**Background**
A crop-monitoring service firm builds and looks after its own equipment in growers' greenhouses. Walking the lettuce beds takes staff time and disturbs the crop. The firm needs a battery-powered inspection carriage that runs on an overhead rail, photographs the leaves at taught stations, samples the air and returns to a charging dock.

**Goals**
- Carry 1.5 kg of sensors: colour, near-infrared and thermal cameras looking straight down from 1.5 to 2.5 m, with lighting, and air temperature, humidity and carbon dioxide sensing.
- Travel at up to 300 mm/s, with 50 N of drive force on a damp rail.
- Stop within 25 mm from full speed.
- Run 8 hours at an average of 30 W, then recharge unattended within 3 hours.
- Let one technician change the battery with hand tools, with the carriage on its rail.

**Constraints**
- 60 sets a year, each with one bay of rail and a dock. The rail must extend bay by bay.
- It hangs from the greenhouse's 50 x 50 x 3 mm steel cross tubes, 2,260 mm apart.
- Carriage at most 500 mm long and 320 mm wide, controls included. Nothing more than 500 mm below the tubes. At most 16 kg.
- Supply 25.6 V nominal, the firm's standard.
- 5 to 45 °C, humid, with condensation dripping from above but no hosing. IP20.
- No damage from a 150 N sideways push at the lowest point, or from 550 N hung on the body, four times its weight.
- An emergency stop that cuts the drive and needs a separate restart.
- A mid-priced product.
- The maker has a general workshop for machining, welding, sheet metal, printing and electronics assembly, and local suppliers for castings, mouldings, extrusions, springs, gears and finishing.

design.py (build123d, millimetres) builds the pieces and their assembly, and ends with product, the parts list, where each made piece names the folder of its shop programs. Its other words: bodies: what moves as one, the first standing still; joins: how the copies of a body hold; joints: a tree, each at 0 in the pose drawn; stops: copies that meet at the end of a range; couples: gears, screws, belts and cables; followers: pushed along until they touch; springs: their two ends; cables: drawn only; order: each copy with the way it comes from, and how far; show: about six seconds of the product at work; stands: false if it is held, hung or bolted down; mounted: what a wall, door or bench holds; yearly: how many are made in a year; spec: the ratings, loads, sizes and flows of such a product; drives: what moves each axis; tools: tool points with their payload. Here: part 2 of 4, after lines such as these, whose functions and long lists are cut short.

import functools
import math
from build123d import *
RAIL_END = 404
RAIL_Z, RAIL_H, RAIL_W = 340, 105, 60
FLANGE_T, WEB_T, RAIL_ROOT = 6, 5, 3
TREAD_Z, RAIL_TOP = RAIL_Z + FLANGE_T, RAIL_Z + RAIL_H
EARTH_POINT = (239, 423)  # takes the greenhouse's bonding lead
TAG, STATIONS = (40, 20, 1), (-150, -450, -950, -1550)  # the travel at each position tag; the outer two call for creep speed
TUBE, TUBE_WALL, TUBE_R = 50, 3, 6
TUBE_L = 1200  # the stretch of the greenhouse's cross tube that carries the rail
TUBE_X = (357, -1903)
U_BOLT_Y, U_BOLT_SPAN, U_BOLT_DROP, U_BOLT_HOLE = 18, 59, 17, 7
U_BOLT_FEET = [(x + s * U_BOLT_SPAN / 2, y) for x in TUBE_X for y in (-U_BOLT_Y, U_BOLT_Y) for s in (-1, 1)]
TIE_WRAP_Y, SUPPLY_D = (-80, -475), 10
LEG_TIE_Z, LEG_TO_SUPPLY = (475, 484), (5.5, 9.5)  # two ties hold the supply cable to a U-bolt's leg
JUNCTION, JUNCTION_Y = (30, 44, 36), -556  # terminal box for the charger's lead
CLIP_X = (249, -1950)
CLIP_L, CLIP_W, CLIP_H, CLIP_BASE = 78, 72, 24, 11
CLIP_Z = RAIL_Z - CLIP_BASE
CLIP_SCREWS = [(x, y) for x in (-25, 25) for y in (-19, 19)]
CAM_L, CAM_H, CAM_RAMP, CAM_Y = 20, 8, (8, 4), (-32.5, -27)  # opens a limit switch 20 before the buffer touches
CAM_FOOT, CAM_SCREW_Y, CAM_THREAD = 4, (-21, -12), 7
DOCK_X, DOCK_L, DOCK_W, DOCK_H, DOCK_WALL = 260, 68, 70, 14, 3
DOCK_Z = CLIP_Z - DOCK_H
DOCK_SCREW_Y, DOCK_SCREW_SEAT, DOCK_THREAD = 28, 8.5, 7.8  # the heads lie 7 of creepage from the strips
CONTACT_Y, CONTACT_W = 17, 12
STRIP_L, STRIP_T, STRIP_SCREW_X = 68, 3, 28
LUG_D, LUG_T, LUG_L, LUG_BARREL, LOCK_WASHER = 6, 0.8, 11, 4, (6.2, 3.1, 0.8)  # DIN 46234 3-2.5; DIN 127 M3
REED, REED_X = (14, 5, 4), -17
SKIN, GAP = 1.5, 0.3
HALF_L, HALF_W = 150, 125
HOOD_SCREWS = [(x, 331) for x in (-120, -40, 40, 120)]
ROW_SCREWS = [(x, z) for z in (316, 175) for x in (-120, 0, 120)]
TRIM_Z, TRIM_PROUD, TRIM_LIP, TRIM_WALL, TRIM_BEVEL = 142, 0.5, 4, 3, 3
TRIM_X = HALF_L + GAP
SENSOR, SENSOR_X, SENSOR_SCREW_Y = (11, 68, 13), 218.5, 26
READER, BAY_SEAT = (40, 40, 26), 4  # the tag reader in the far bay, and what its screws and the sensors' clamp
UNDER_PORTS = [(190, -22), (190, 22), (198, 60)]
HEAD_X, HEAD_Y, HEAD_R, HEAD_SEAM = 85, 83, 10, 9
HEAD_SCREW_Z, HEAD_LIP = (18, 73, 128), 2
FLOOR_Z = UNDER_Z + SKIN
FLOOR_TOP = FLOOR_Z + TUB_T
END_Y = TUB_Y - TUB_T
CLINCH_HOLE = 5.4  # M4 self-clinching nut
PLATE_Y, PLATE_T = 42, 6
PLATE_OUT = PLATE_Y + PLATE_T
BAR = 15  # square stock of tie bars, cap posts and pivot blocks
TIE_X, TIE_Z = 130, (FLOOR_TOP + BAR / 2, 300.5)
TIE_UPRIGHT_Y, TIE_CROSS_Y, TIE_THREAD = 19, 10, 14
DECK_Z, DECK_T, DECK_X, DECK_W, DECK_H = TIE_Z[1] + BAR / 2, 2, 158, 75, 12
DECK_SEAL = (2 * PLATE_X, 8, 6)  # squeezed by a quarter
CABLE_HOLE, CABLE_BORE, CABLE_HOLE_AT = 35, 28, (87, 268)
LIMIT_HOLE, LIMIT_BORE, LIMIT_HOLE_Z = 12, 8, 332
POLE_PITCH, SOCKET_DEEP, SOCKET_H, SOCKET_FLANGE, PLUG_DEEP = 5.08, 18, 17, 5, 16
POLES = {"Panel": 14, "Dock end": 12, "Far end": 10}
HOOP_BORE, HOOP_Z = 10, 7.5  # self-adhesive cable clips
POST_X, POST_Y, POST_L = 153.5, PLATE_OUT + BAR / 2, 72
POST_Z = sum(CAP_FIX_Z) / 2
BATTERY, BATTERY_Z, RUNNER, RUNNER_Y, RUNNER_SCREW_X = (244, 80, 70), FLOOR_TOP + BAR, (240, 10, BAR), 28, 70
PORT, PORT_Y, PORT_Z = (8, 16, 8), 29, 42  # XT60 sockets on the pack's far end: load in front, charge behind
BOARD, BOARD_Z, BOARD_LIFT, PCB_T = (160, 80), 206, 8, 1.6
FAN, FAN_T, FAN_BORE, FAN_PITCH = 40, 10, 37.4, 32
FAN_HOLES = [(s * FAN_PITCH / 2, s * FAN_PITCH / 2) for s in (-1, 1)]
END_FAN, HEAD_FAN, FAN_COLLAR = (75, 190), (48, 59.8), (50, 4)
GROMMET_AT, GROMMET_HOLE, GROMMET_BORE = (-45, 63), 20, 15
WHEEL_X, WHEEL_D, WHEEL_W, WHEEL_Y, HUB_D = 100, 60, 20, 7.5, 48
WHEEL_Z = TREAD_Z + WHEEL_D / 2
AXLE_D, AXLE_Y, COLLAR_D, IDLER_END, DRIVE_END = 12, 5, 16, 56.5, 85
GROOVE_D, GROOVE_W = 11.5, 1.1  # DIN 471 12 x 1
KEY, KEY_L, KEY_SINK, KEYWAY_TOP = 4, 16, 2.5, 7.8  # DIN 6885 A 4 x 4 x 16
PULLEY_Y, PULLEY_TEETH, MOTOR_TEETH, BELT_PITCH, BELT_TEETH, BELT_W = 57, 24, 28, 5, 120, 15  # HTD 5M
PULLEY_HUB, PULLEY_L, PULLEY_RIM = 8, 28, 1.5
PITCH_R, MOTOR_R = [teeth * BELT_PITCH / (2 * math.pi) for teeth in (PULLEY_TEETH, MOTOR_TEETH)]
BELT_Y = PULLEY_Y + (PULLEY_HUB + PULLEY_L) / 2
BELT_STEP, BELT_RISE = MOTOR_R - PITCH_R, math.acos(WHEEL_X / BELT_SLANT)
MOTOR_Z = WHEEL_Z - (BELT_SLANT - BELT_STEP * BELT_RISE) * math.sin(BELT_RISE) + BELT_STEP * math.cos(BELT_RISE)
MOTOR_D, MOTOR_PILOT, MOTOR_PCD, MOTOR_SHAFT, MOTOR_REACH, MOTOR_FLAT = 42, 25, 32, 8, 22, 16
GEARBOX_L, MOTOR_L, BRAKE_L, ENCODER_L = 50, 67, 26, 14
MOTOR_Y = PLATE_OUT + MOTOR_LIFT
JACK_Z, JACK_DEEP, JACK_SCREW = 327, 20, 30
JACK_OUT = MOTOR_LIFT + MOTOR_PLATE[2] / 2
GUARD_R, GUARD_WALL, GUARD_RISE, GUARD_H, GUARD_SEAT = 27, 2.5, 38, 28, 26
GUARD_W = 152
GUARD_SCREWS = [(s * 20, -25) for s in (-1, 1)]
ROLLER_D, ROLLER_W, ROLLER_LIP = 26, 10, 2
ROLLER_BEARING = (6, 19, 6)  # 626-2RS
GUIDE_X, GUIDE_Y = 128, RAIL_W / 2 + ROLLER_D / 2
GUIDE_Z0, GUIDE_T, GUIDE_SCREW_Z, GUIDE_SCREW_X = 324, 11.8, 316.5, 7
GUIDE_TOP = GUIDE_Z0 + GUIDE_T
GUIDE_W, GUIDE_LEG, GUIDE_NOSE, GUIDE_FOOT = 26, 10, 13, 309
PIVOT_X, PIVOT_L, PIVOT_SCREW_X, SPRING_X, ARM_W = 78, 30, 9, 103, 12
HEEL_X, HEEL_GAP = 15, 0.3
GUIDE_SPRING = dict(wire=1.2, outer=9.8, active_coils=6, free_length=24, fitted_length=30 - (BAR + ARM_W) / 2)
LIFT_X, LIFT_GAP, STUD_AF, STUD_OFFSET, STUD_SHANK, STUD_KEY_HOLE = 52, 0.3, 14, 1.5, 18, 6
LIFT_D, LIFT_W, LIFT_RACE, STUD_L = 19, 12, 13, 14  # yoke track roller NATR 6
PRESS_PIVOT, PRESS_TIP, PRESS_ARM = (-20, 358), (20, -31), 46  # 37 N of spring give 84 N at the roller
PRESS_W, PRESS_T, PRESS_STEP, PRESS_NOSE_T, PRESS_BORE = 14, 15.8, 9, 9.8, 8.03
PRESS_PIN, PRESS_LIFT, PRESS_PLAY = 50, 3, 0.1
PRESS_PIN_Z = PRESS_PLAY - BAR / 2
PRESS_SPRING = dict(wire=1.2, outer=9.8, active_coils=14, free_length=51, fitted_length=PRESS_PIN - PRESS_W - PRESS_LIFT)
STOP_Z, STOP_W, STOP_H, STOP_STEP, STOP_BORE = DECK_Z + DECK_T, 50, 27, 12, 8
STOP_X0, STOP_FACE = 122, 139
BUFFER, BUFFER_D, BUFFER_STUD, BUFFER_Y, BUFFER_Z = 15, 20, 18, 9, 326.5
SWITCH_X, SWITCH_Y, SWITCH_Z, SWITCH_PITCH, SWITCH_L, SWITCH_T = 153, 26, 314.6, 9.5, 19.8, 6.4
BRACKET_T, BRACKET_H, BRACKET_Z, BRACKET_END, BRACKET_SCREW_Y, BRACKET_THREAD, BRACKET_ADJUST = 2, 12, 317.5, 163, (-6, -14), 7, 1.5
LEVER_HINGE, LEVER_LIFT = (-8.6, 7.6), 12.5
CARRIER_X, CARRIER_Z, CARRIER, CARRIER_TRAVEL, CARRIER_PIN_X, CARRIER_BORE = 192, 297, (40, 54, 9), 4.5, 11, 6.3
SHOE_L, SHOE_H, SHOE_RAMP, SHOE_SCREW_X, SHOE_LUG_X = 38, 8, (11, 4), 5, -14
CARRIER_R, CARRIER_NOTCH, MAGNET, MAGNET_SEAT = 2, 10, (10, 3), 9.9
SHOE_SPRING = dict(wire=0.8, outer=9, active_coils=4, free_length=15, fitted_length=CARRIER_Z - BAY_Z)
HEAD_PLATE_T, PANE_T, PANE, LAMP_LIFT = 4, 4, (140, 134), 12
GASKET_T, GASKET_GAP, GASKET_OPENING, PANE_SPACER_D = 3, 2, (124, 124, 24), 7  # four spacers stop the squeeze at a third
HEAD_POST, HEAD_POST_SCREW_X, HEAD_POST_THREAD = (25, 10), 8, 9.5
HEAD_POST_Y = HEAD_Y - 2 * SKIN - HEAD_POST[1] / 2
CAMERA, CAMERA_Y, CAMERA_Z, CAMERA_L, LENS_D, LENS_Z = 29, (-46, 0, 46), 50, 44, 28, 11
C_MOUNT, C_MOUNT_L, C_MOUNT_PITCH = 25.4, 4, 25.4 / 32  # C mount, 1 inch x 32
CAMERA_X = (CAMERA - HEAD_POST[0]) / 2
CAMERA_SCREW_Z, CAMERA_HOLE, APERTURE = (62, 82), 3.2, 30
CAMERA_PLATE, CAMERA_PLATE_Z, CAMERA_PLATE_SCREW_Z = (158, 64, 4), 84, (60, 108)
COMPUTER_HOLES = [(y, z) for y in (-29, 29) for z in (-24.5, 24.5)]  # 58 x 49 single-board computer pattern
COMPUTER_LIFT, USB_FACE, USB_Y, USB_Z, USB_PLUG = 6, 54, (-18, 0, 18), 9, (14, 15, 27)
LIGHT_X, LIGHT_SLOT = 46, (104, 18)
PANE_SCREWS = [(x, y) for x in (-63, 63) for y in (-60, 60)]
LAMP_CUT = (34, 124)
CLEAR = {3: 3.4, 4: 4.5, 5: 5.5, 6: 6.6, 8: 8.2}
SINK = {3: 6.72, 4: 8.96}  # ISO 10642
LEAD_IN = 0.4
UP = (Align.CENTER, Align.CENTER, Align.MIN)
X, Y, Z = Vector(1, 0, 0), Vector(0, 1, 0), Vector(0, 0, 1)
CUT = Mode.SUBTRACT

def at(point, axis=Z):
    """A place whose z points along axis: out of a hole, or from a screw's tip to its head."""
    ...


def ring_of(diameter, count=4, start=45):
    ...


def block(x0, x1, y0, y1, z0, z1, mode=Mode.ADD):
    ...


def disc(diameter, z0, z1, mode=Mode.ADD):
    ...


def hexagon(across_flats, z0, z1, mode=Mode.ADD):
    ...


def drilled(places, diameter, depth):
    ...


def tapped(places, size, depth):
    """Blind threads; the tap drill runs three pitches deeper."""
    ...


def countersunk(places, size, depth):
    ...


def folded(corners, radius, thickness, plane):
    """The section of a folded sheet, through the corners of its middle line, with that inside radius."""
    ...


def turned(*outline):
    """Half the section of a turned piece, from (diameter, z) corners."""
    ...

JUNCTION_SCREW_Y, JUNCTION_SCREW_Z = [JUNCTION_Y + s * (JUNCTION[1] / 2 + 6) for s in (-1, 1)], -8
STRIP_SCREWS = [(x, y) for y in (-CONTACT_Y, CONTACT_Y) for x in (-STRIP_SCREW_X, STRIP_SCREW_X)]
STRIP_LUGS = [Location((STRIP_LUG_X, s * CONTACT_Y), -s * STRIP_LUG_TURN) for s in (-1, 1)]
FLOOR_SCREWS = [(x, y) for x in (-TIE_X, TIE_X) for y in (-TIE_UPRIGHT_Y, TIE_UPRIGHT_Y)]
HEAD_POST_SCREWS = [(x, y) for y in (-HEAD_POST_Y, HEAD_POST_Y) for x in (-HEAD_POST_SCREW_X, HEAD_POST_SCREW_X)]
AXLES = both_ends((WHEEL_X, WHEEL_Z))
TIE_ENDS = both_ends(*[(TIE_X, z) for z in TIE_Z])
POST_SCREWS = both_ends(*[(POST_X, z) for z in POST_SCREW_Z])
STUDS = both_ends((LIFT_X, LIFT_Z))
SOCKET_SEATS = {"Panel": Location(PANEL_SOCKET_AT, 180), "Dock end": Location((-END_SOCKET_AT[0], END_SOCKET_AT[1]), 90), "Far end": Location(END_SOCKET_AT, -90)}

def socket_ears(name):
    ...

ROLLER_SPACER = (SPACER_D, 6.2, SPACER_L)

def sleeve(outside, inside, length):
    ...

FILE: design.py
def make_jack_block():
    """Seats on the drive plate at z = 0, with y for height."""
    with BuildPart() as jack:
        Box(PIVOT_L, BAR, JACK_DEEP, align=UP)
        drilled([at((0, BAR / 2, JACK_OUT), Y)], 5, BAR)
        drilled([at((s * PIVOT_SCREW_X, 0, JACK_DEEP)) for s in (-1, 1)], CLEAR[5], JACK_DEEP)
    return jack.part


def guard_outline(radius):
    with BuildSketch() as outline:
        Polygon((0, 0), (WHEEL_X, WHEEL_Z - MOTOR_Z), (-WHEEL_X, WHEEL_Z - MOTOR_Z), align=None)
        offset(amount=radius)
        Rectangle(GUARD_W, 2 * GUARD_RISE, mode=Mode.INTERSECT)
    return outline.sketch


def make_belt_guard():
    """Shuts the motor's pulley and both lower spans off from the front panel's leads."""
    with BuildPart() as guard:
        extrude(guard_outline(GUARD_R + GUARD_WALL), GUARD_H, dir=Z)
        with BuildSketch():
            for screw in GUARD_SCREWS:
                SlotCenterPoint(Vector(screw) / 2, screw, 12)
        extrude(amount=GUARD_H)
        with Locations(*GUARD_SCREWS):
            disc(CLEAR[3], 0, GUARD_H, CUT)
            disc(6.5, GUARD_SEAT, GUARD_H, CUT)
        extrude(guard_outline(GUARD_R), GUARD_H - GUARD_WALL, dir=Z, mode=CUT)
    return guard.part


# ======== Guides, stops and charging shoes

def make_roller():
    """The acetal tyre of a bought roller, which is moulded round its bearing."""
    half = [(ROLLER_BEARING[1], ROLLER_LIP), (16, ROLLER_LIP), (16, 0), (ROLLER_D - 1, 0), (ROLLER_D, 0.5)]
    with BuildPart() as roller:
        revolve(turned(*half, *[(d, ROLLER_W - z) for d, z in half[::-1]]), Axis.Z)
    return roller.part


def make_roller_spacer():
    return sleeve(*ROLLER_SPACER)


def make_guide_block():
    """Seats on the drive plate at z = 0, with y for height; its nose reaches through the plate to the rail."""
    top = GUIDE_TOP - GUIDE_SCREW_Z
    with BuildPart() as guide:
        block(-GUIDE_W / 2, GUIDE_W / 2, GUIDE_FOOT - GUIDE_SCREW_Z, top, 0, GUIDE_LEG)
        block(-GUIDE_W / 2, GUIDE_W / 2, top - GUIDE_T, top, -GUIDE_NOSE, 0)
        chamfer([e for e in guide.edges().filter_by(Axis.Z) if abs(e.center().Y - top) < 0.1], 1.5)
        drilled([at((s * GUIDE_SCREW_X, 0, GUIDE_LEG)) for s in (-1, 1)], CLEAR[5], GUIDE_LEG)
        drilled([at((0, top, GUIDE_Y - PLATE_OUT), Y)], 6, GUIDE_T)
    return guide.part


def make_pivot_block():
    with BuildPart() as pivot:
        Box(PIVOT_L, BAR, BAR)
        drilled([at((0, 0, BAR / 2))], 5, BAR)
        drilled([at((s * PIVOT_SCREW_X, BAR / 2, 0), Y) for s in (-1, 1)], CLEAR[5], BAR)
    return pivot.part


ARM_TIP, ARM_NOSE, ARM_BORE, ARM_PIN_HOLE = (GUIDE_X - PIVOT_X, GUIDE_Y - POST_Y), 16, 6.03, 7


def make_guide_arm():
    """Swings about its origin. Its heel meets the side plate when the roller has given 1, with the axles still 1.5 from the web."""
    tip_x, tip_y = ARM_TIP
    with BuildPart() as arm:
        with BuildSketch() as outline:
            with BuildLine():
                half, nose, toe = ARM_W / 2, ARM_NOSE / 2, HEEL_GAP - BAR / 2
                Polyline((-HEEL_X, half), (-HEEL_X, toe), (5 - HEEL_X, toe), (0, -half), (tip_x - nose, -half), (tip_x - nose, tip_y))
                ThreePointArc((tip_x - nose, tip_y), (tip_x, tip_y - nose), (tip_x + nose, tip_y))
                Polyline((tip_x + nose, tip_y), (tip_x + nose, half), (-HEEL_X, half))
            make_face()
            fillet([v for v in outline.vertices() if v.X > nose and v.Y > tip_y + 1], 5.5)
        extrude(amount=GUIDE_T / 2, both=True)
        with Locations((0, 0, GUIDE_T / 2)):
            CounterSinkHole(ARM_BORE / 2, ARM_BORE / 2 + LEAD_IN, GUIDE_T, 90)
        drilled([at((tip_x, tip_y, GUIDE_T / 2))], 6, GUIDE_T)
        drilled([at((SPRING_X - PIVOT_X, ARM_W / 2, 0), Y)], ARM_PIN_HOLE, ARM_W)
    return arm.part


def make_pressure_lever():
    """A bell crank that presses its roller under the flange, between the driven wheels. Its back lies on the drive plate, at z = 0."""
    tip, tail = Vector(PRESS_TIP), Vector(0, PRESS_ARM + 5)
    with BuildPart() as lever:
        with BuildSketch() as outline:
            for end in (tip, tail):
                SlotCenterPoint(end / 2, end, PRESS_W)
            fillet(outline.vertices().sort_by_distance((PRESS_W, 3))[0], 5.5)
            split(bisect_by=Plane((0, tip.Y - 6, 0), z_dir=Y))
        extrude(amount=PRESS_T, dir=-Z)
        block(-PRESS_W, tip.X + PRESS_W, tip.Y - PRESS_W, -PRESS_STEP, -PRESS_T, -PRESS_NOSE_T, CUT)  # clears the flange's edge
        with Locations(at((0, 0, -PRESS_T), -Z)):
            CounterSinkHole(PRESS_BORE / 2, PRESS_BORE / 2 + LEAD_IN, PRESS_T, 90)
        drilled([at(tip)], 6, PRESS_NOSE_T)
        drilled([at((PRESS_W / 2, PRESS_ARM, PRESS_PIN_Z), X)], ARM_PIN_HOLE, PRESS_W)
    return lever.part


def coil(spring):
    return sleeve(spring["outer"], spring["outer"] - 2 * spring["wire"], spring["fitted_length"])


def make_guide_spring():
    return coil(GUIDE_SPRING)


def make_pressure_spring():
    return coil(PRESS_SPRING)


def make_shoe_spring():
    return coil(SHOE_SPRING)


STUD_RELIEF, STUD_THREAD = (6, 2.5), 7.5
STUD_SOCKET, STUD_PILOT = (4, 4), (4.1, 6)  # size and depth, for a 4 mm hexagon key


def make_eccentric_stud():
    """A key in its end brings the anti-lift roller up to the flange; its nut then clamps it, at 6 N m."""
    with BuildPart() as stud:
        with BuildSketch():
            RegularPolygon(STUD_AF / 2, 6, major_radius=False)
        extrude(amount=-STUD_L)
        neck, wide = STUD_RELIEF
        revolve(turned((0, 0), (neck, 0), (neck, wide), (8, wide), (8, STUD_SHANK - 1), (6, STUD_SHANK), (0, STUD_SHANK)), Axis.Z)
        tapped([at((STUD_OFFSET, 0, -STUD_L), -Z)], 6, STUD_THREAD)
        drilled([at((0, 0, STUD_SHANK))], *STUD_PILOT)
        hexagon(STUD_SOCKET[0], STUD_SHANK - STUD_SOCKET[1], STUD_SHANK, CUT)
    return stud.part


def make_stop_block():
    """Carries a buffer and the switch bracket on its face; its origin is on the tie bar."""
    x0, face = STOP_X0 - TIE_X, STOP_FACE - TIE_X
    with BuildPart() as stop:
        block(x0, face, -STOP_W / 2, STOP_W / 2, 0, STOP_H)
        with Locations(*[(0, s * TIE_UPRIGHT_Y, STOP_H) for s in (-1, 1)]):
            CounterBoreHole(CLEAR[4] / 2, STOP_BORE / 2, STOP_H - STOP_STEP)
        drilled([at((face, BUFFER_Y, BUFFER_Z - STOP_Z), X)], 6, face - x0)
        tapped([at((face, y, BRACKET_Z - STOP_Z), X) for y in BRACKET_SCREW_Y], 3, BRACKET_THREAD)
    return stop.part


BRACKET_FOLD = ([(STOP_FACE + BRACKET_T / 2, BRACKET_SCREW_Y[0] + 4.5), (STOP_FACE + BRACKET_T / 2, BRACKET_T / 2 - SWITCH_Y), (BRACKET_END, BRACKET_T / 2 - SWITCH_Y)],
                BRACKET_T, BRACKET_T, Plane.XY.offset(BRACKET_Z - BRACKET_H / 2))
SWITCH_HOLES = [(SWITCH_X + s * SWITCH_PITCH / 2, -SWITCH_Y, SWITCH_Z) for s in (-1, 1)]


def make_switch_bracket():
    """Its slots set the limit switch midway between switching and bottoming; its screws face the open bay."""
    with BuildPart() as bracket:
        extrude(folded(*BRACKET_FOLD), BRACKET_H, dir=Z)
        with BuildSketch(Plane.YZ.offset(STOP_FACE)):
            with Locations(*[(y, BRACKET_Z) for y in BRACKET_SCREW_Y]):
                SlotCenterToCenter(2 * BRACKET_ADJUST, CLEAR[3], rotation=90)
        extrude(amount=BRACKET_T, mode=CUT)
        drilled([at(hole, -Y) for hole in SWITCH_HOLES], 2, BRACKET_T)
    return bracket.part


SHOE_SCREWS = [(x, y) for y in (-CONTACT_Y, CONTACT_Y) for x in (-SHOE_SCREW_X, SHOE_SCREW_X)]


def make_shoe_carrier():
    """Its notches let each lug lie on its shoe. The magnet in its middle closes the dock's reed switch."""
    with BuildPart() as carrier:
        with BuildSketch():
            RectangleRounded(*CARRIER[:2], CARRIER_R)
            with Locations((-CARRIER_PIN_X, 0), (CARRIER_PIN_X, 0)):
                Circle(CARRIER_BORE / 2, mode=CUT)
            with Locations(*SHOE_SCREWS):
                Circle(CLEAR[3] / 2, mode=CUT)
            with Locations(*[(SHOE_LUG_X - LUG_L / 2, s * CONTACT_Y) for s in (-1, 1)]):
                SlotCenterToCenter(LUG_L, CARRIER_NOTCH, mode=CUT)
        extrude(amount=CARRIER[2])
        drilled([at((0, 0, CARRIER[2]))], MAGNET_SEAT, MAGNET[1])
    return carrier.part


def make_charging_shoe():
    run, rise = SHOE_RAMP
    half = [(SHOE_L / 2, 0), (SHOE_L / 2, SHOE_H - rise), (SHOE_L / 2 - run, SHOE_H)]
    with BuildPart() as shoe:
        with BuildSketch(Plane.XZ):
            Polygon(*half, *[(-x, z) for x, z in half[::-1]], align=None)
        extrude(amount=CONTACT_W / 2, both=True)
        drilled([at((x, 0, SHOE_H)) for x in (SHOE_LUG_X, -SHOE_SCREW_X, SHOE_SCREW_X)], 3, SHOE_H)
    return shoe.part


# ======== Inside the sensor head

def make_head_post():
    wide, thick = HEAD_POST
    with BuildPart() as post:
        block(-wide / 2, wide / 2, -thick / 2, thick / 2, HEAD_PLATE_T, FLOOR_Z)
        tapped([at((s * HEAD_POST_SCREW_X, 0, FLOOR_Z)) for s in (-1, 1)], 4, HEAD_POST_THREAD)
        tapped([at((s * HEAD_POST_SCREW_X, 0, HEAD_PLATE_T), -Z) for s in (-1, 1)], 4, HEAD_POST_THREAD)
        tapped([at((-wide / 2, 0, z), -X) for z in CAMERA_PLATE_SCREW_Z], 4, HEAD_POST_THREAD)
        drilled([at((0, thick / 2, z), Y) for z in HEAD_SCREW_Z], 3, thick)
    return post.part


def apertures():
    """Openings for the three lenses and the two rows of lamps."""
    with BuildSketch() as openings:
        with Locations(*[(CAMERA_X, y) for y in CAMERA_Y]):
            Circle(APERTURE / 2)
        with Locations((-LIGHT_X, 0), (LIGHT_X, 0)):
            SlotOverall(*LIGHT_SLOT, rotation=90)
    return openings.sketch


def make_head_plate():
    with BuildPart() as plate:
        with BuildSketch():
            RectangleRounded(2 * (HEAD_X + HEAD_LIP), 2 * (HEAD_Y + HEAD_LIP), 2)
            add(apertures(), mode=CUT)
        extrude(amount=HEAD_PLATE_T)
        countersunk([at((x, y, 0), -Z) for x, y in HEAD_POST_SCREWS], 4, HEAD_PLATE_T)
        countersunk([at((x, y, 0), -Z) for x, y in PANE_SCREWS], 3, HEAD_PLATE_T)
    return plate.part


def make_window_gasket():
    """A frame of soft foam that keeps dust from creeping under the window."""
    with BuildPart() as gasket:
        with BuildSketch():
            RectangleRounded(*PANE, 5)
            RectangleRounded(*GASKET_OPENING, mode=CUT)
            with Locations(*PANE_SCREWS):
                Circle(PANE_SPACER_D / 2, mode=CUT)
        extrude(amount=GASKET_T)
    return gasket.part


def make_camera_window():
    """The thermal camera can't see through acrylic, and has a hole of its own, which the head's fan blows clear."""
    with BuildPart() as pane:
        with BuildSketch():
            RectangleRounded(*PANE, 5)
            with Locations((CAMERA_X, CAMERA_Y[2])):
                Circle(LENS_D / 2 - 2, mode=CUT)
            with Locations(*PANE_SCREWS):
                Circle(2, mode=CUT)
        extrude(amount=PANE_T)
    return pane.part


def make_lamp_board():
    with BuildPart() as board:
        with BuildSketch():
            Rectangle(*PANE)
            RectangleRounded(LAMP_CUT[0] + 2 * CAMERA_X, LAMP_CUT[1], 2, mode=CUT)
            with Locations(*PANE_SCREWS):
                Circle(1.6, mode=CUT)
        extrude(amount=PCB_T)
    return board.part


CAMERA_SCREWS = [(y, z) for y in CAMERA_Y for z in CAMERA_SCREW_Z]
CAMERA_PLATE_SCREWS = [(s * HEAD_POST_Y, z) for s in (-1, 1) for z in CAMERA_PLATE_SCREW_Z]


def make_camera_plate():
    with BuildPart() as plate:
        with BuildSketch():
            RectangleRounded(*CAMERA_PLATE[:2], 3)
            with Locations(*[(y, z - CAMERA_PLATE_Z) for y, z in CAMERA_SCREWS]):
                Circle(CAMERA_HOLE / 2, mode=CUT)
            with Locations(*[(y, z - CAMERA_PLATE_Z) for y, z in CAMERA_PLATE_SCREWS]):
                Circle(CLEAR[4] / 2, mode=CUT)
            with Locations(*COMPUTER_HOLES):
                Circle(1.25, mode=CUT)
        extrude(amount=CAMERA_PLATE[2])
    return plate.part


# ======== Standard parts

KEY_SIZE = {2: 1.5, 2.5: 2, 3: 2.5, 4: 3, 5: 4, 6: 5}


def shank(size, length):
    return [(size, 0), (size, 0.12 * size - length), (0.78 * size, -length), (0, -length)]


@functools.cache
def cap_screw(size, length):
    head = {2: 3.8, 2.5: 4.5, 3: 5.5, 4: 7, 5: 8.5, 6: 10}[size]
    with BuildPart() as screw:
        revolve(turned((0, size), (0.9 * head, size), (head, 0.9 * size), (head, 0), *shank(size, length)), Axis.Z)
        hexagon(KEY_SIZE[size], 0.45 * size, size, CUT)
    return screw.part


@functools.cache
def button_screw(size, length):
    head, high, key = {3: (5.7, 1.65, 2), 4: (7.6, 2.2, 2.5), 5: (9.5, 2.75, 3), 6: (10.5, 3.3, 4)}[size]
    with BuildPart() as screw:
        with BuildSketch(Plane.XZ):
            with BuildLine():
                Polyline((head / 2, 0.15 * high), (head / 2, 0), *[(d / 2, z) for d, z in shank(size, length)], (0, high), (0.6 * key, high))
                RadiusArc((0.6 * key, high), (head / 2, 0.15 * high), 0.6 * head)
            make_face()
        revolve(axis=Axis.Z)
        hexagon(key, 0.4 * high, high, CUT)
    return screw.part


@functools.cache
def sunk_screw(size, length):
    cone = (SINK[size] - size) / 2
    with BuildPart() as screw:
        revolve(turned((0, 0), (SINK[size], 0), (size, -cone), *shank(size, length)[1:]), Axis.Z)
        hexagon(KEY_SIZE[size] - 0.5, -0.7 * cone, 0, CUT)
    return screw.part


def hexagon_bolt(size, length):
    with BuildPart() as bolt:
        revolve(turned((0, 0), *shank(size, length)), Axis.Z)
        hexagon(10, 0, 4)
    return bolt.part


def set_screw(size, length):
    with BuildPart() as screw:
        revolve(turned((0, 0), *shank(size, length)), Axis.Z)
        hexagon(size / 2, -0.39 * length, 0, CUT)
    return screw.part


SHOULDER = {6: (5, 9.5, 3.86, 10, 4.5), 8: (6, 11, 4.58, 13, 5.5)}  # ISO 7379: thread, its length, neck, head, its height


def shoulder_screw(length, size=6):
    """It seats on z = 0."""
    thread, reach, neck, head, high = SHOULDER[size]
    top = length + high
    with BuildPart() as screw:
        revolve(turned((0, top), (head - 0.8, top), (head, top - 0.4), (head, length), (size, length), (size, 0),
                       (neck, 0), (neck, -2.4), (thread, -2.4), *shank(thread, reach)[1:]), Axis.Z)
        hexagon(size / 2, top - 0.4 * size, top, CUT)
    return screw.part


@functools.cache
def nut(size, collar=0.0, thin=False):
    across, high = {3: (5.5, 2.4), 5: (8, 4.7), 6: (10, 5.2), 8: (13, 6.8)}[size]
    high = size / 2 if thin else high
    with BuildPart() as part:
        hexagon(across, 0, high)
        if collar:
            disc(0.9 * across, high, high + collar)
        disc(size, 0, high + collar, CUT)
    return part.part


def clinch_nut():
    with BuildPart() as part:
        revolve(turned((4, -0.9), (CLINCH_HOLE, -0.9), (CLINCH_HOLE, 0), (7.9, 0), (7.9, 2), (4, 2)), Axis.Z)
    return part.part


def heat_insert(size, length):
    with BuildPart() as part:
        disc(size + 1, -length, 0)
        disc(size, -length, 0, CUT)
    return part.part


def standoff(size, length, stud=0):
    with BuildPart() as post:
        hexagon({2.5: 5, 3: 5.5, 4: 7, 5: 8}[size], 0, length)
        if stud:
            disc(size, -stud, 0)
        disc(size, max(0.25 * length, length - 3 * size) if stud else 0, length, CUT)
    return post.part


def make_u_bolt():
    top = TUBE + 3
    with BuildPart() as bolt:
        with BuildLine(Plane.XZ):
            FilletPolyline((-U_BOLT_SPAN / 2, -U_BOLT_DROP), (-U_BOLT_SPAN / 2, top), (U_BOLT_SPAN / 2, top), (U_BOLT_SPAN / 2, -U_BOLT_DROP), radius=TUBE_R + 3)
        with BuildSketch(Plane((-U_BOLT_SPAN / 2, 0, -U_BOLT_DROP))):
            Circle(3)
        sweep()
    return bolt.part


def make_shaft_circlip():
    inner = GROOVE_D / 2
    with BuildPart() as ring:
        with BuildSketch():
            with Locations((0, 0.36)):
                Circle(inner + 1.44)
            with Locations((-3.35, -6.4), (3.35, -6.4)):
                RectangleRounded(3.4, 3.4, 1)
                Circle(0.85, mode=CUT)
            Circle(inner, mode=CUT)
            Rectangle(3.3, 2 * inner, align=(Align.CENTER, Align.MAX), mode=CUT)
        extrude(amount=1)
    return ring.part


def bore_circlip(groove, thick, band, lug, gap):
    outer = groove / 2
    with BuildPart() as ring:
        with BuildSketch():
            Circle(outer)
            with Locations((0, -band / 4)):
                Circle(outer - band, mode=CUT)
            with Locations(lug, (-lug[0], lug[1])):
                Circle(band)
                Circle(band / 2.3, mode=CUT)
            Rectangle(gap, 2 * outer, align=(Align.CENTER, Align.MAX), mode=CUT)
        extrude(amount=thick)
    return ring.part


def make_key():
    with BuildPart() as key:
        with BuildSketch():
            SlotOverall(KEY_L, KEY)
        extrude(amount=KEY)
    return key.part


def grommet(hole, bore, panel):
    with BuildPart() as ring:
        revolve(turned((bore, -panel - 2), (hole + 2, -panel - 2), (hole + 3, -panel), (hole, -panel), (hole, 0), (hole + 5, 0), (hole + 5, 2), (bore, 2)), Axis.Z)
    return ring.part


def make_cable_clip():
    with BuildPart() as clip:
        with BuildSketch():
            RectangleRounded(20, 20, 2)
        extrude(amount=2)
        with BuildSketch(Plane.YZ), Locations((0, HOOP_Z)):
            Circle(HOOP_BORE / 2 + 1.2)
            Circle(HOOP_BORE / 2, mode=CUT)
            Rectangle(1, HOOP_BORE, align=(Align.CENTER, Align.MIN), mode=CUT)
        extrude(amount=4, both=True)
    return clip.part


def make_ring_lug():
    """The lead leaves along +x."""
    with BuildPart() as lug:
        disc(LUG_D, 0, LUG_T)
        block(0, LUG_L - 4, -1.6, 1.6, 0, LUG_T)
        disc(3.2, 0, LUG_T, CUT)
        with BuildSketch(Plane.YZ.offset(LUG_L)), Locations((0, LUG_BARREL / 2 + 0.1)):
            Circle(LUG_BARREL / 2)
            Circle(LUG_BARREL / 2 - LUG_T, mode=CUT)
        extrude(amount=-5)
    return lug.part


def plug_tongue(name, mode=Mode.ADD):
    """With a coding rib on its first pole."""
    half = POLES[name] * POLE_PITCH / 2 - 1
    block(-half, half, -8, 0, 4, 11, mode)
    block(-half, 3 - half, -8, 0, 11, 13, mode)


def terminal_socket(name):
    """The fixed half of a pluggable terminal block; its leads leave along -y."""
    half = POLES[name] * POLE_PITCH / 2
    with BuildPart() as socket:
        block(-half, half, -SOCKET_DEEP, 0, 0, SOCKET_H)
        block(-half - 2 * SOCKET_FLANGE, half + 2 * SOCKET_FLANGE, -SOCKET_DEEP, 0, 0, SOCKET_FLANGE)
        plug_tongue(name, CUT)
        drilled([at((x, y, SOCKET_FLANGE)) for x, y in socket_ears(name)], CLEAR[3], SOCKET_FLANGE)
        with Locations((0, 5 - SOCKET_DEEP)), GridLocations(POLE_PITCH, 1, POLES[name], 1):
            disc(3.6, SOCKET_H - 2, SOCKET_H, CUT)
    return socket.part


def terminal_plug(name):
    half = POLES[name] * POLE_PITCH / 2
    with BuildPart() as plug:
        block(-half, half, 0, PLUG_DEEP, 1, SOCKET_H)
        plug_tongue(name)
        with Locations((0, PLUG_DEEP - 5)), GridLocations(POLE_PITCH, 1, POLES[name], 1):
            disc(3.6, SOCKET_H - 2, SOCKET_H, CUT)
    return plug.part


def make_tie_wrap():
    """Holds the supply cable against the cross tube."""
    half = TUBE / 2 - TUBE_R
    with BuildPart() as wrap:
        with BuildSketch(Plane.XZ):
            with BuildSketch(mode=Mode.PRIVATE) as core:
                Polygon((half, -half), (half, half), (-half, half), (-half - SUPPLY_D - 0.5, 6), (-half, -half), align=None)
            add(offset(core.sketch, TUBE_R + 1.3, mode=Mode.PRIVATE))
            add(offset(core.sketch, TUBE_R, mode=Mode.PRIVATE), mode=CUT)
        extrude(amount=2.4, both=True)
        block(half - 8, half, -4, 4, TUBE / 2, TUBE / 2 + 5.6)
    return wrap.part


def make_leg_tie():
    """Round a U-bolt's leg, at its origin, and the supply cable."""
    span = math.hypot(*LEG_TO_SUPPLY)
    leg, cable = 3, SUPPLY_D / 2 + 0.7
    sine = (cable - leg) / span
    cosine = math.sqrt(1 - sine**2)
    with BuildPart() as tie:
        with BuildSketch():
            for band, mode in ((1, Mode.ADD), (0, CUT)):
                circles = [(0, leg + band), (span, cable + band)]
                Polygon(*[(x - r * sine, s * r * cosine) for s in (-1, 1) for x, r in circles[::-s]], align=None, mode=mode)
                for x, r in circles:
                    with Locations((x, 0)):
                        Circle(r, mode=mode)
        extrude(amount=1.25, both=True)
        block(span + cable + 0.1, span + cable + 3.7, -2.5, 2.5, -2.35, 2.35)
    return tie.part


def make_tube_plug():
    bore = TUBE - 2 * TUBE_WALL
    with BuildPart() as plug:
        with BuildSketch():
            RectangleRounded(TUBE, TUBE, TUBE_R)
        extrude(amount=4)
        chamfer(plug.edges().group_by(Axis.Z)[-1], 1.5)
        with BuildSketch():
            RectangleRounded(bore, bore, TUBE_R - TUBE_WALL)
            Rectangle(bore - 5, bore - 5, mode=CUT)
        extrude(amount=-12)
    return plug.part


GLAND_OUT = 18


def make_junction_box():
    deep, long, high = JUNCTION
    with BuildPart() as box:
        block(-deep, 0, -long / 2, long / 2, -high / 2, high / 2)
        fillet(box.edges().filter_by(Axis.X), 4)
        block(-3, 0, -long / 2 - 12, long / 2 + 12, -high / 2, 0)
        drilled([at((-3, y - JUNCTION_Y, -14), -X) for y in JUNCTION_SCREW_Y], CLEAR[3], 3)
        with BuildSketch(Plane((-GLAND_OUT, long / 2, 0), z_dir=Y)):
            RegularPolygon(8.5, 6, major_radius=False)
        extrude(amount=10)  # cable gland
    return box.part


# ======== Bought drive parts

def make_gearbox():
    with BuildPart() as box:
        disc(MOTOR_D, -GEARBOX_L, 0)
        chamfer(box.edges(), 0.4)
        disc(MOTOR_PILOT, 0, 2.5)
        drilled([at((x, y, 0)) for x, y in ring_of(MOTOR_PCD)], 4, 8)
        disc(MOTOR_SHAFT + 0.2, -8, 2.5, CUT)
    return box.part


def motor_stage(diameter, start, length):
    with BuildPart() as stage:
        disc(diameter, -start - length, -start)
        chamfer(stage.edges(), 1)
    return stage.part


def make_motor():
    return motor_stage(MOTOR_D - 0.2, GEARBOX_L, MOTOR_L)


def make_brake():
    return motor_stage(MOTOR_D, GEARBOX_L + MOTOR_L, BRAKE_L)


def make_encoder():
    return motor_stage(MOTOR_D - 4, GEARBOX_L + MOTOR_L + BRAKE_L, ENCODER_L)


def make_motor_shaft():
    with BuildPart() as shaft:
        disc(MOTOR_SHAFT, -7.9, MOTOR_REACH)
        block(MOTOR_SHAFT / 2 - 1, MOTOR_SHAFT, -MOTOR_SHAFT, MOTOR_SHAFT, MOTOR_REACH - MOTOR_FLAT, MOTOR_REACH, CUT)
    return shaft.part


LAND_R, PULLEY_HUB_D = PITCH_R - 0.572, 27
SET_Z = {True: PULLEY_HUB / 2, False: BELT_Y - PULLEY_Y}


def pulley(bore, keyed):
    """A keyed pulley has a hub and flanges. The motor's has neither, so that the belt slides on and off it sideways."""
    teeth, land = (PULLEY_TEETH, LAND_R) if keyed else (MOTOR_TEETH, LAND_R + BELT_STEP)
    with BuildPart() as wheel:
        with BuildSketch(Plane.XY.offset(PULLEY_HUB)):
            Circle(land)
            with PolarLocations(land, teeth):
                SlotOverall(4.32, 3.25, mode=CUT)
        extrude(amount=PULLEY_L - PULLEY_HUB)
        if keyed:
            disc(PULLEY_HUB_D, 0, PULLEY_HUB)
            disc(42, PULLEY_HUB, PULLEY_HUB + PULLEY_RIM)
            disc(42, PULLEY_L - PULLEY_RIM, PULLEY_L)
        disc(bore, 0, PULLEY_L, CUT)
        if keyed:
            block(0, KEYWAY_TOP, -KEY / 2, KEY / 2, 0, PULLEY_L, CUT)
        drilled([at(way * land + Z * SET_Z[keyed], way) for way in (X, Y)], 5, land)
    return wheel.part


BELT_PULLEYS, BELT_RADII = [(0, MOTOR_Z), AXLES[1], AXLES[0]], [MOTOR_R, PITCH_R, PITCH_R]
BELT_RUNS = [Vector(b) - Vector(a) for a, b in zip(BELT_PULLEYS, BELT_PULLEYS[1:] + BELT_PULLEYS[:1])]
BELT_STEPS = [a - b for a, b in zip(BELT_RADII, BELT_RADII[1:] + BELT_RADII[:1])]
BELT_HEADINGS = [(math.atan2(run.Y, run.X) + math.asin(step / run.length)) % math.tau for run, step in zip(BELT_RUNS, BELT_STEPS)]
BELT_SPANS = [math.sqrt(run.length**2 - step**2) for run, step in zip(BELT_RUNS, BELT_STEPS)]
BELT_ARCS = [(BELT_HEADINGS[(k + 1) % 3] - BELT_HEADINGS[k]) % math.tau * BELT_RADII[(k + 1) % 3] for k in range(3)]


def belt_point(along, out):
    """The point that far along the pitch line from where it leaves the motor pulley, and that far outside it."""
    along %= BELT_TEETH * BELT_PITCH
    for k, (span, arc) in enumerate(zip(BELT_SPANS, BELT_ARCS)):
        if along <= span + arc + 1e-6:
            end = (k + 1) % 3
            heading = BELT_HEADINGS[k] + max(along - span, 0) / BELT_RADII[end]
            centre = Vector(BELT_PULLEYS[end]) - Vector(math.cos(heading), math.sin(heading)) * max(span - along, 0)
            return centre + Vector(math.sin(heading), -math.cos(heading)) * (BELT_RADII[end] + out)
        along -= span + arc


def pulley_turn(k):
    """The angle at which a groove of pulley k lies under a tooth of the belt."""
    teeth = [belt_point(n * BELT_PITCH, 0) - Vector(BELT_PULLEYS[k]) for n in range(BELT_TEETH)]
    seated = min(teeth, key=lambda v: round(v.length, 6))
    return math.degrees(math.atan2(seated.Y, seated.X)) % math.degrees(BELT_PITCH / BELT_RADII[k])


def make_belt():
    land = LAND_R - PITCH_R + 0.03
    tooth = [(-1.5, land), (-0.7, land - 1.9), (0.7, land - 1.9), (1.5, land)]
    with BuildPart() as belt:
        with BuildSketch():
            with BuildLine():
                start = 0
                for span, arc in zip(BELT_SPANS, BELT_ARCS):
                    Line(belt_point(start, 1.168), belt_point(start + span, 1.168))
                    ThreePointArc(*[belt_point(start + span + arc * part, 1.168) for part in (0, 0.5, 1)])
                    start += span + arc
            make_face()
            Polygon(*[belt_point(n * BELT_PITCH + u, h) for n in range(BELT_TEETH) for u, h in tooth], align=None, mode=CUT)
        extrude(amount=BELT_W / 2, both=True)
    return belt.part


def make_buffer_stud():
    with BuildPart() as stud:
        revolve(turned((0, 2), (BUFFER_D - 0.6, 2), (BUFFER_D - 0.6, 0), *shank(6, BUFFER_STUD)), Axis.Z)
    return stud.part


def make_buffer_rubber():
    with BuildPart() as rubber:
        disc(BUFFER_D, 2, BUFFER)
        fillet(rubber.edges().sort_by(Axis.Z)[-1], 1)
    return rubber.part


def make_switch_case():
    with BuildPart() as case:
        block(-SWITCH_L / 2, SWITCH_L / 2, -2.9, 7.3, 0, SWITCH_T)
        drilled([at((s * SWITCH_PITCH / 2, 0, SWITCH_T)) for s in (-1, 1)], 2.35, SWITCH_T)
        with Locations(LEVER_HINGE):
            for z in (0, SWITCH_T - 1.2):
                disc(2.4, z, z + 1.2)
            disc(1.3, 0.4, SWITCH_T - 0.4, CUT)
    return case.part


def make_switch_lever():
    with BuildPart() as lever:
        with Locations(Location((*LEVER_HINGE, SWITCH_T / 2), (0, 0, LEVER_LIFT))):
            Cylinder(0.6, SWITCH_T - 1)
            block(0, 17, -0.15, 0.15, -1.8, 1.8)
            block(15, 17, 0, 3.4, -1.8, 1.8)
            with Locations((16, 3.4)):
                Cylinder(2.4, 3)
    return lever.part


def make_fan_frame():
    with BuildPart() as frame:
        with BuildSketch():
            RectangleRounded(FAN, FAN, 3.4)
            Circle(FAN_BORE / 2, mode=CUT)
            with GridLocations(FAN_PITCH, FAN_PITCH, 2, 2):
                Circle(1.75, mode=CUT)
        extrude(amount=FAN_T)
        disc(21, 0, 2)
        with PolarLocations(14.5, 3):
            Box(9.5, 3, 2, align=UP)
        disc(3, 2, 7)
    return frame.part


def make_fan_rotor():
    with BuildPart() as rotor:
        disc(21, 2.4, FAN_T - 0.5)
        disc(3.1, 2.4, 7.1, CUT)
        with PolarLocations(13.6, 7), Locations((0, 0, 6)):
            Box(8, 9, 0.8, rotation=(38, 0, 0))
    return rotor.part


# ======== Bought controls, lamps and sensors; each seats on its panel at z = 0

def bezel(high, bore, floor):
    with BuildPart() as part:
        disc(29.5, 0, high)
        chamfer(part.edges().sort_by(Axis.Z)[-1], 1.5)
        disc(22, -14, 0)
        disc(bore + 0.3, floor, high, CUT)
    return part.part


def ring_nut(thread, panel):
    with BuildPart() as ring:
        disc(thread + 6, -panel - 5, -panel)
        with PolarLocations(thread / 2 + 3.2, 8):
            disc(2, -panel - 5, -panel, CUT)
        disc(thread, -panel - 5, -panel, CUT)
    return ring.part


def contact_block(blocks):
    with BuildPart() as part:
        block(-14.5, 14.5, -15, 15, -20, -14)
        with GridLocations(10, 1, blocks, 1):
            block(-4.8, 4.8, -19, 19, -47, -20)
            drilled([at((0, y, -47), -Z) for y in (-13, 13)], 6.5, 3)  # terminal screws
    return part.part


def make_stop_head():
    with BuildPart() as head:
        disc(40, 15, 31)
        fillet(head.edges().sort_by(Axis.Z)[-1], 4)
        fillet(head.edges().sort_by(Axis.Z)[0], 1.5)
        disc(18, 4, 15)
    return head.part


def make_start_button():
    with BuildPart() as button:
        disc(22.5, 5, 11)
        fillet(button.edges().sort_by(Axis.Z)[-1], 0.8)
    return button.part


def make_selector_handle():
    with BuildPart() as handle:
        disc(23, 2, 10.5)
        with BuildSketch(Plane.XY.offset(10.3)):
            RectangleRounded(8, 27, 3.5, rotation=-50)
        extrude(amount=11, taper=3)
        fillet(handle.edges().group_by(Axis.Z)[-1], 0.8)
    return handle.part


def make_fuse_holder():
    with BuildPart() as holder:
        revolve(turned((0, 8), (11, 8), (12.5, 7), (12.5, 2), (15, 2), (15, 0), (12, 0), (12, -10), (10, -10), (10, -30), (0, -30)), Axis.Z)
        block(-6, 6, -0.6, 0.6, 6.5, 8, CUT)
    return holder.part


def make_fuse_nut():
    with BuildPart() as ring:
        hexagon(14.5, -SKIN - 3, -SKIN)
        disc(12, -SKIN - 3, -SKIN, CUT)
    return ring.part


CLAMP_DEEP, PAWL, PAWL_L, PAWL_W = 6, 0.5, 3, 8  # the retaining frames of screen and meter


def pawls(cut, mode=Mode.ADD):
    """The two ramps by which a retaining frame catches in its case."""
    wall, back = cut[1] / 2 - 0.3, -SKIN - CLAMP_DEEP
    with BuildSketch(Plane.YZ) as ramps:
        Polygon((wall, back), (wall, back + PAWL_L), (wall - PAWL, back), align=None)
        mirror(about=Plane.YZ)
    extrude(ramps.sketch, amount=PAWL_W / 2, both=True, mode=mode)


def panel_case(face, cut, proud, deep, glass):
    pane = panel_glass(glass, proud)
    with BuildPart() as case:
        with BuildSketch():
            RectangleRounded(*face, 2)
        extrude(amount=proud)
        chamfer(case.edges().group_by(Axis.Z)[-1], 0.8)
        with BuildSketch():
            RectangleRounded(cut[0] - 0.6, cut[1] - 0.6, 1)
        extrude(amount=-deep)
        block(-glass[0] / 2, glass[0] / 2, -glass[1] / 2, glass[1] / 2, proud - 1.5, proud, CUT)
        add(pane, mode=CUT)
        pawls(cut, CUT)
    return case.part


def panel_glass(glass, proud):
    """Reaches 1 under the bezel's lip all round."""
    with BuildPart() as pane:
        with BuildSketch(Plane.XY.offset(proud - 1.5)):
            Rectangle(glass[0] + 2, glass[1] + 2)
        extrude(amount=1)
    return pane.part


def panel_clamp(cut):
    with BuildPart() as frame:
        with BuildSketch(Plane.XY.offset(-SKIN)):
            RectangleRounded(cut[0] + 4, cut[1] + 4, 2)
            RectangleRounded(cut[0] - 0.6, cut[1] - 0.6, 1, mode=CUT)
        extrude(amount=-CLAMP_DEEP)
        pawls(cut)
    return frame.part


def under_unit(*outline):
    """A lamp or sensor on an M22 stud, from the (diameter, z) corners of what hangs below the trim."""
    with BuildPart() as unit:
        revolve(turned((0, -18), (22, -18), (22, 0), *outline, (0, outline[-1][1])), Axis.Z)
    return unit.part


def make_lamp_lens():
    with BuildPart() as lens:
        disc(36, 8, 47)
        fillet(lens.edges().sort_by(Axis.Z)[-1], 9)
        disc(32, 8, 38, CUT)
    return lens.part


def make_climate_probe():
    with BuildPart() as probe:
        add(under_unit((27, 0), (27, 4), (21, 4), (21, 46), (18, 48)))
        with PolarLocations(10.5, 8):
            block(-2, 2, -1.2, 1.2, 24, 42, CUT)  # the filter cap's air slots
    return probe.part


def make_obstacle_sensor():
    """Looks along +x out of the bay's mouth, under the dock."""
    deep, _, high = SENSOR
    with BuildPart() as sensor:
        Box(*SENSOR, align=UP)
        fillet(sensor.edges().filter_by(Axis.X), 2)
        drilled([at((deep / 2, y, high / 2), X) for y in (-12, 12)], 10, 1)
        with Locations(*[(0, s * SENSOR_SCREW_Y, high) for s in (-1, 1)]):
            CounterBoreHole(CLEAR[3] / 2, 3.25, high - BAY_SEAT)
    return sensor.part


def make_tag_reader():
    """Looks up at the rail's underside."""
    with BuildPart() as reader:
        Box(*READER, align=UP)
        fillet(reader.edges().filter_by(Axis.Z), 4)
        with Locations(*[(s * CARRIER_PIN_X, 0, READER[2]) for s in (-1, 1)]):
            CounterBoreHole(CLEAR[5] / 2, 5, READER[2] - BAY_SEAT)
    return reader.part


def make_reed_switch():
    with BuildPart() as case:
        Box(*REED, align=UP)
        chamfer(case.edges().filter_by(Axis.X).group_by(Axis.Z)[-1], 0.8)
    return case.part


def make_magnet():
    with BuildPart() as magnet:
        disc(MAGNET[0], 0, MAGNET[1])
        chamfer(magnet.edges(), 0.2)
    return magnet.part


def make_battery():
    end = -BATTERY[0] / 2
    with BuildPart() as pack:
        Box(*BATTERY, align=UP)
        fillet(pack.edges(), 3)
        with Locations(*[(end - PORT[0] / 2, s * PORT_Y, PORT_Z) for s in (-1, 1)]):
            Box(*PORT)
        block(end - 14, end, -18, 18, 16, 32)  # pull strap
        block(end - 12.5, end, -16.5, 16.5, 16, 32, CUT)
    return pack.part


def make_camera():
    """Its mounting face lies at x = 0."""
    with BuildPart() as camera:
        block(0, CAMERA, -CAMERA / 2, CAMERA / 2, 0, CAMERA_L)
        chamfer(camera.edges().filter_by(Axis.Z), 1.5)
        block(9, 21, -4, 4, CAMERA_L, CAMERA_L + 12)  # USB plug
        drilled([at((0, 0, z - CAMERA_Z), -X) for z in CAMERA_SCREW_Z], 3, 5)
        drilled([at((CAMERA / 2, 0, 0), -Z)], C_MOUNT, C_MOUNT_L + 1)
    return camera.part

def make_camera_lens():
    long = CAMERA_Z - LENS_Z
    with BuildPart() as lens:
        revolve(turned((0, C_MOUNT_L), (C_MOUNT, C_MOUNT_L), (C_MOUNT, 0), (LENS_D, 0), (LENS_D, -16), (26, -16), (26, -22), (LENS_D, -22),
                       (LENS_D, -long), (23, -long), (19, 3 - long), (0, 3 - long)), Axis.Z)
    return lens.part


def usb_shell(mode=Mode.ADD):
    block(-9, 0, -6, 6, -2.25, 2.25, mode)  # USB type A


def make_camera_plug():
    """A right-angle plug; its lead leaves along +z."""
    deep, wide, high = USB_PLUG
    with BuildPart() as plug:
        block(0, deep, -wide / 2, wide / 2, -4, high - 4)
        fillet(plug.edges().filter_by(Axis.Z), 1)
        usb_shell()
    return plug.part


def make_computer():
    with BuildPart() as computer:
        with BuildSketch():
            with Locations((10, 0)):
                RectangleRounded(85, 56, 3)
            with Locations(*COMPUTER_HOLES):
                Circle(1.35, mode=CUT)
        extrude(amount=PCB_T)
        for y in USB_Y:
            block(36, USB_FACE, y - 7, y + 7, PCB_T, 17)
            with Locations((USB_FACE, y, USB_Z)):
                usb_shell(CUT)
        block(-25, 25, 22, 27, PCB_T, 10)  # pin header
        block(-20, 15, -15, 15, PCB_T, 4)
        for y in range(-14, 15, 4):
            block(-20, 15, y - 0.6, y + 0.6, 4, 12)  # heat sink
    return computer.part


# ======== Where the copies stand

HERE, HALF_TURN = Location(), Rot(0, 0, 180)
ENDS = [HERE, HALF_TURN]  # the dock's end, then the far end
FRONT = Plane.XZ.location  # x along the rail, y up, z out from the rail's middle plane
REAR = HALF_TURN * FRONT
SIDES = [FRONT, REAR]
OVER = Rot(180, 0, 0)


def on(sides, points, out, turn=HERE):
    return [side * Pos(x, z, out) * turn for side in sides for x, z in points]


def each(frames, *places):
    return [frame * place for frame in frames for place in places]


def level(points, z, axis=Z):
    return [at((x, y, z), axis) for x, y in points]


def control(*points):
    return on([FRONT], points, HALF_W)


BELT_TURNS = [Rot(0, 0, pulley_turn(k)) for k in range(3)]
WHEELS = [FRONT * Pos(*AXLES[0]) * BELT_TURNS[2], FRONT * Pos(*AXLES[1]) * BELT_TURNS[1], *on([REAR], AXLES, 0)]
HOUSINGS = on(SIDES, AXLES, 0)
MOTOR_FACE = FRONT * Pos(0, MOTOR_Z, MOTOR_Y)
MOTOR_PULLEY = FRONT * Pos(0, MOTOR_Z, PULLEY_Y) * BELT_TURNS[0]
KEY_SEAT = lambda y: Plane((AXLE_D / 2 - KEY_SINK, 0, y), x_dir=Z, z_dir=X).location
SET_SEATS = lambda keyed, *radii: [at(way * (radius + 5) + Z * SET_Z[keyed], way) for way, radius in zip((X, Y), radii)]
PIVOTS = [(s * PIVOT_X, POST_Y) for s in (1, -1)]
ARMS = [Pos(*PIVOTS[0], GUIDE_Z0 + GUIDE_T / 2), Pos(*PIVOTS[1], GUIDE_Z0 + GUIDE_T / 2) * Rot(0, 180, 0)]
STUD_SEATS = on(SIDES, STUDS, PLATE_Y)
ROLLER_SEATS = level([(-GUIDE_X, -GUIDE_Y), (GUIDE_X, -GUIDE_Y), (GUIDE_X, GUIDE_Y), (-GUIDE_X, GUIDE_Y)], GUIDE_TOP)
PRESS_AT = FRONT * Pos(*PRESS_PIVOT, PLATE_Y - PRESS_PLAY)
ROLLER_SEATS += [PRESS_AT * Pos(*PRESS_TIP, -PRESS_NOSE_T) * OVER]
LIFT_SEATS = each(STUD_SEATS, Pos(STUD_OFFSET, 0, -STUD_L) * OVER)
SOCKETS = {name: (FRONT if name == "Panel" else REAR) * Pos(0, 0, PLATE_OUT) * seat for name, seat in SOCKET_SEATS.items()}
SWITCHES = each(ENDS, FRONT * Pos(SWITCH_X, SWITCH_Z, SWITCH_Y))
FANS = each(ENDS, Plane((TRIM_X + TRIM_WALL, *END_FAN), x_dir=Y, z_dir=X).location) + [Pos(*HEAD_FAN, FLOOR_Z - FAN_T)]
FAN_SEATS = [Pos(x, y) for x, y in FAN_HOLES]
CLIPS = [Pos(x, 0, CLIP_Z) * end for x, end in zip(CLIP_X, ENDS)]
DOCK = Pos(DOCK_X, 0, DOCK_Z)
CARRIER_AT = Pos(CARRIER_X, 0, CARRIER_Z)
SHOE_LUGS = [CARRIER_AT * Pos(SHOE_LUG_X, s * CONTACT_Y, CARRIER[2]) * Rot(0, 180, 0) for s in (-1, 1)]
BELOW = each(ENDS, *level(UNDER_PORTS, TRIM_Z, -Z))
CAMERA_BACK = Plane((-HEAD_POST[0] / 2, 0, CAMERA_PLATE_Z), x_dir=-Y, z_dir=-X).location
CAMERA_PLATE_OUT = -HEAD_POST[0] / 2 - CAMERA_PLATE[2]
CAMERAS = [Pos(-HEAD_POST[0] / 2, y, CAMERA_Z) for y in CAMERA_Y]
BOARD_AT = REAR * Pos(0, BOARD_Z, PLATE_OUT + BOARD_LIFT)
COMPUTER_AT = CAMERA_BACK * Pos(0, 0, CAMERA_PLATE[2] + COMPUTER_LIFT)
TUBE_Z = RAIL_TOP + TUBE / 2
TOP_FLANGE = RAIL_TOP - FLANGE_T
TIED_LEG = (TUBE_X[0] + U_BOLT_SPAN / 2, -U_BOLT_Y)

AT = {
    "Rail": [Pos(RAIL_END, 0, RAIL_Z)],
    "Cross tube": [Pos(x, 0, TUBE_Z) for x in TUBE_X],
    "Tube plug": [at((x, s * TUBE_L / 2, TUBE_Z), s * Y) for x in TUBE_X for s in (-1, 1)],
    "U-bolt": [Pos(x, y, RAIL_TOP) for x in TUBE_X for y in (-U_BOLT_Y, U_BOLT_Y)],
    "U-bolt washer": level(U_BOLT_FEET, TOP_FLANGE, -Z),
    "U-bolt nut": level(U_BOLT_FEET, TOP_FLANGE - 1.6, -Z),
    "Earth screw": on([FRONT], [EARTH_POINT], WEB_T / 2),
    "Tie wrap": [Pos(TUBE_X[0], y, TUBE_Z) for y in TIE_WRAP_Y],
    "Leg tie": [Pos(*TIED_LEG, z) * Rot(0, 0, math.degrees(math.atan2(*LEG_TO_SUPPLY[::-1]))) for z in LEG_TIE_Z],
    "Junction box": [Pos(TUBE_X[0] - TUBE / 2, JUNCTION_Y, TUBE_Z + 6)],
    "Junction screw": [at((TUBE_X[0] - TUBE / 2 - 3, y, TUBE_Z + JUNCTION_SCREW_Z), -X) for y in JUNCTION_SCREW_Y],
    "Position tag": [Pos(x - CARRIER_X, 0, RAIL_Z - TAG[2]) for x in STATIONS],
    "Rail clip": CLIPS,
    "Switch cam": each(CLIPS, Pos(-CLIP_L / 2, 0)),
    "Cam screw": each(CLIPS, *[at((-CLIP_L / 2 - CAM_FOOT, y, CAM_H / 2), -X) for y in CAM_SCREW_Y]),
    "Clip screw, thread lock": each(CLIPS, *level(CLIP_SCREWS, CLIP_BASE + FLANGE_T + 16)),
    "Dock block": [DOCK],
    "Dock screw": each([DOCK], *level([(0, -DOCK_SCREW_Y), (0, DOCK_SCREW_Y)], DOCK_SCREW_SEAT, -Z)),
    "Dock strip": [DOCK * Pos(0, y, -STRIP_T) for y in (-CONTACT_Y, CONTACT_Y)],
    "Strip screw": each([DOCK], *level(STRIP_SCREWS, -STRIP_T, -Z)),
    "Strip nut": each([DOCK], *level(STRIP_SCREWS, DOCK_WALL)),
    "Strip lug": each([DOCK], *STRIP_LUGS),
    "Strip lug screw": each(each([DOCK], *STRIP_LUGS), Pos(0, 0, -STRIP_T) * OVER),
    "Strip lug washer": each(each([DOCK], *STRIP_LUGS), Pos(0, 0, LUG_T)),
    "Strip lug nut": each(each([DOCK], *STRIP_LUGS), Pos(0, 0, LUG_T + LOCK_WASHER[2])),
    "Reed switch": [DOCK * Pos(REED_X, 0, DOCK_WALL)],

    "Drive plate": [FRONT * Pos(0, 0, PLATE_Y)],
    "Idler plate": [REAR * Pos(0, 0, PLATE_Y)],
    "Tie bar": [Pos(x, 0, z) for x, z in TIE_ENDS],
    "Tie screw": on(SIDES, TIE_ENDS, PLATE_OUT),
    "Deck": [HERE],
    "Deck seal": on(SIDES, [(0, DECK_Z + DECK_H - DECK_SEAL[1] / 2)], DECK_W / 2),
    "Cap post": each(ENDS, Pos(-POST_X, -POST_Y, POST_Z), Pos(POST_X, -POST_Y, POST_Z)),
    "Right wheel guard": ENDS, "Left wheel guard": ENDS,
    "Post screw": on(SIDES, POST_SCREWS, PLATE_Y - SKIN, OVER),
    "Tub": [HERE],
    "Tub nut": on(SIDES, HOOD_SCREWS + ROW_SCREWS, END_Y, OVER),
    "Floor screw, thread lock": level(FLOOR_SCREWS, FLOOR_Z, -Z),
    "Grommet": level([GROMMET_AT], FLOOR_TOP),
    "Plate grommet": [at((-CABLE_HOLE_AT[0], s * PLATE_OUT, CABLE_HOLE_AT[1]), s * Y) for s in (-1, 1)],
    "Limit lead grommet": on([REAR], [(0, LIMIT_HOLE_Z)], PLATE_OUT),
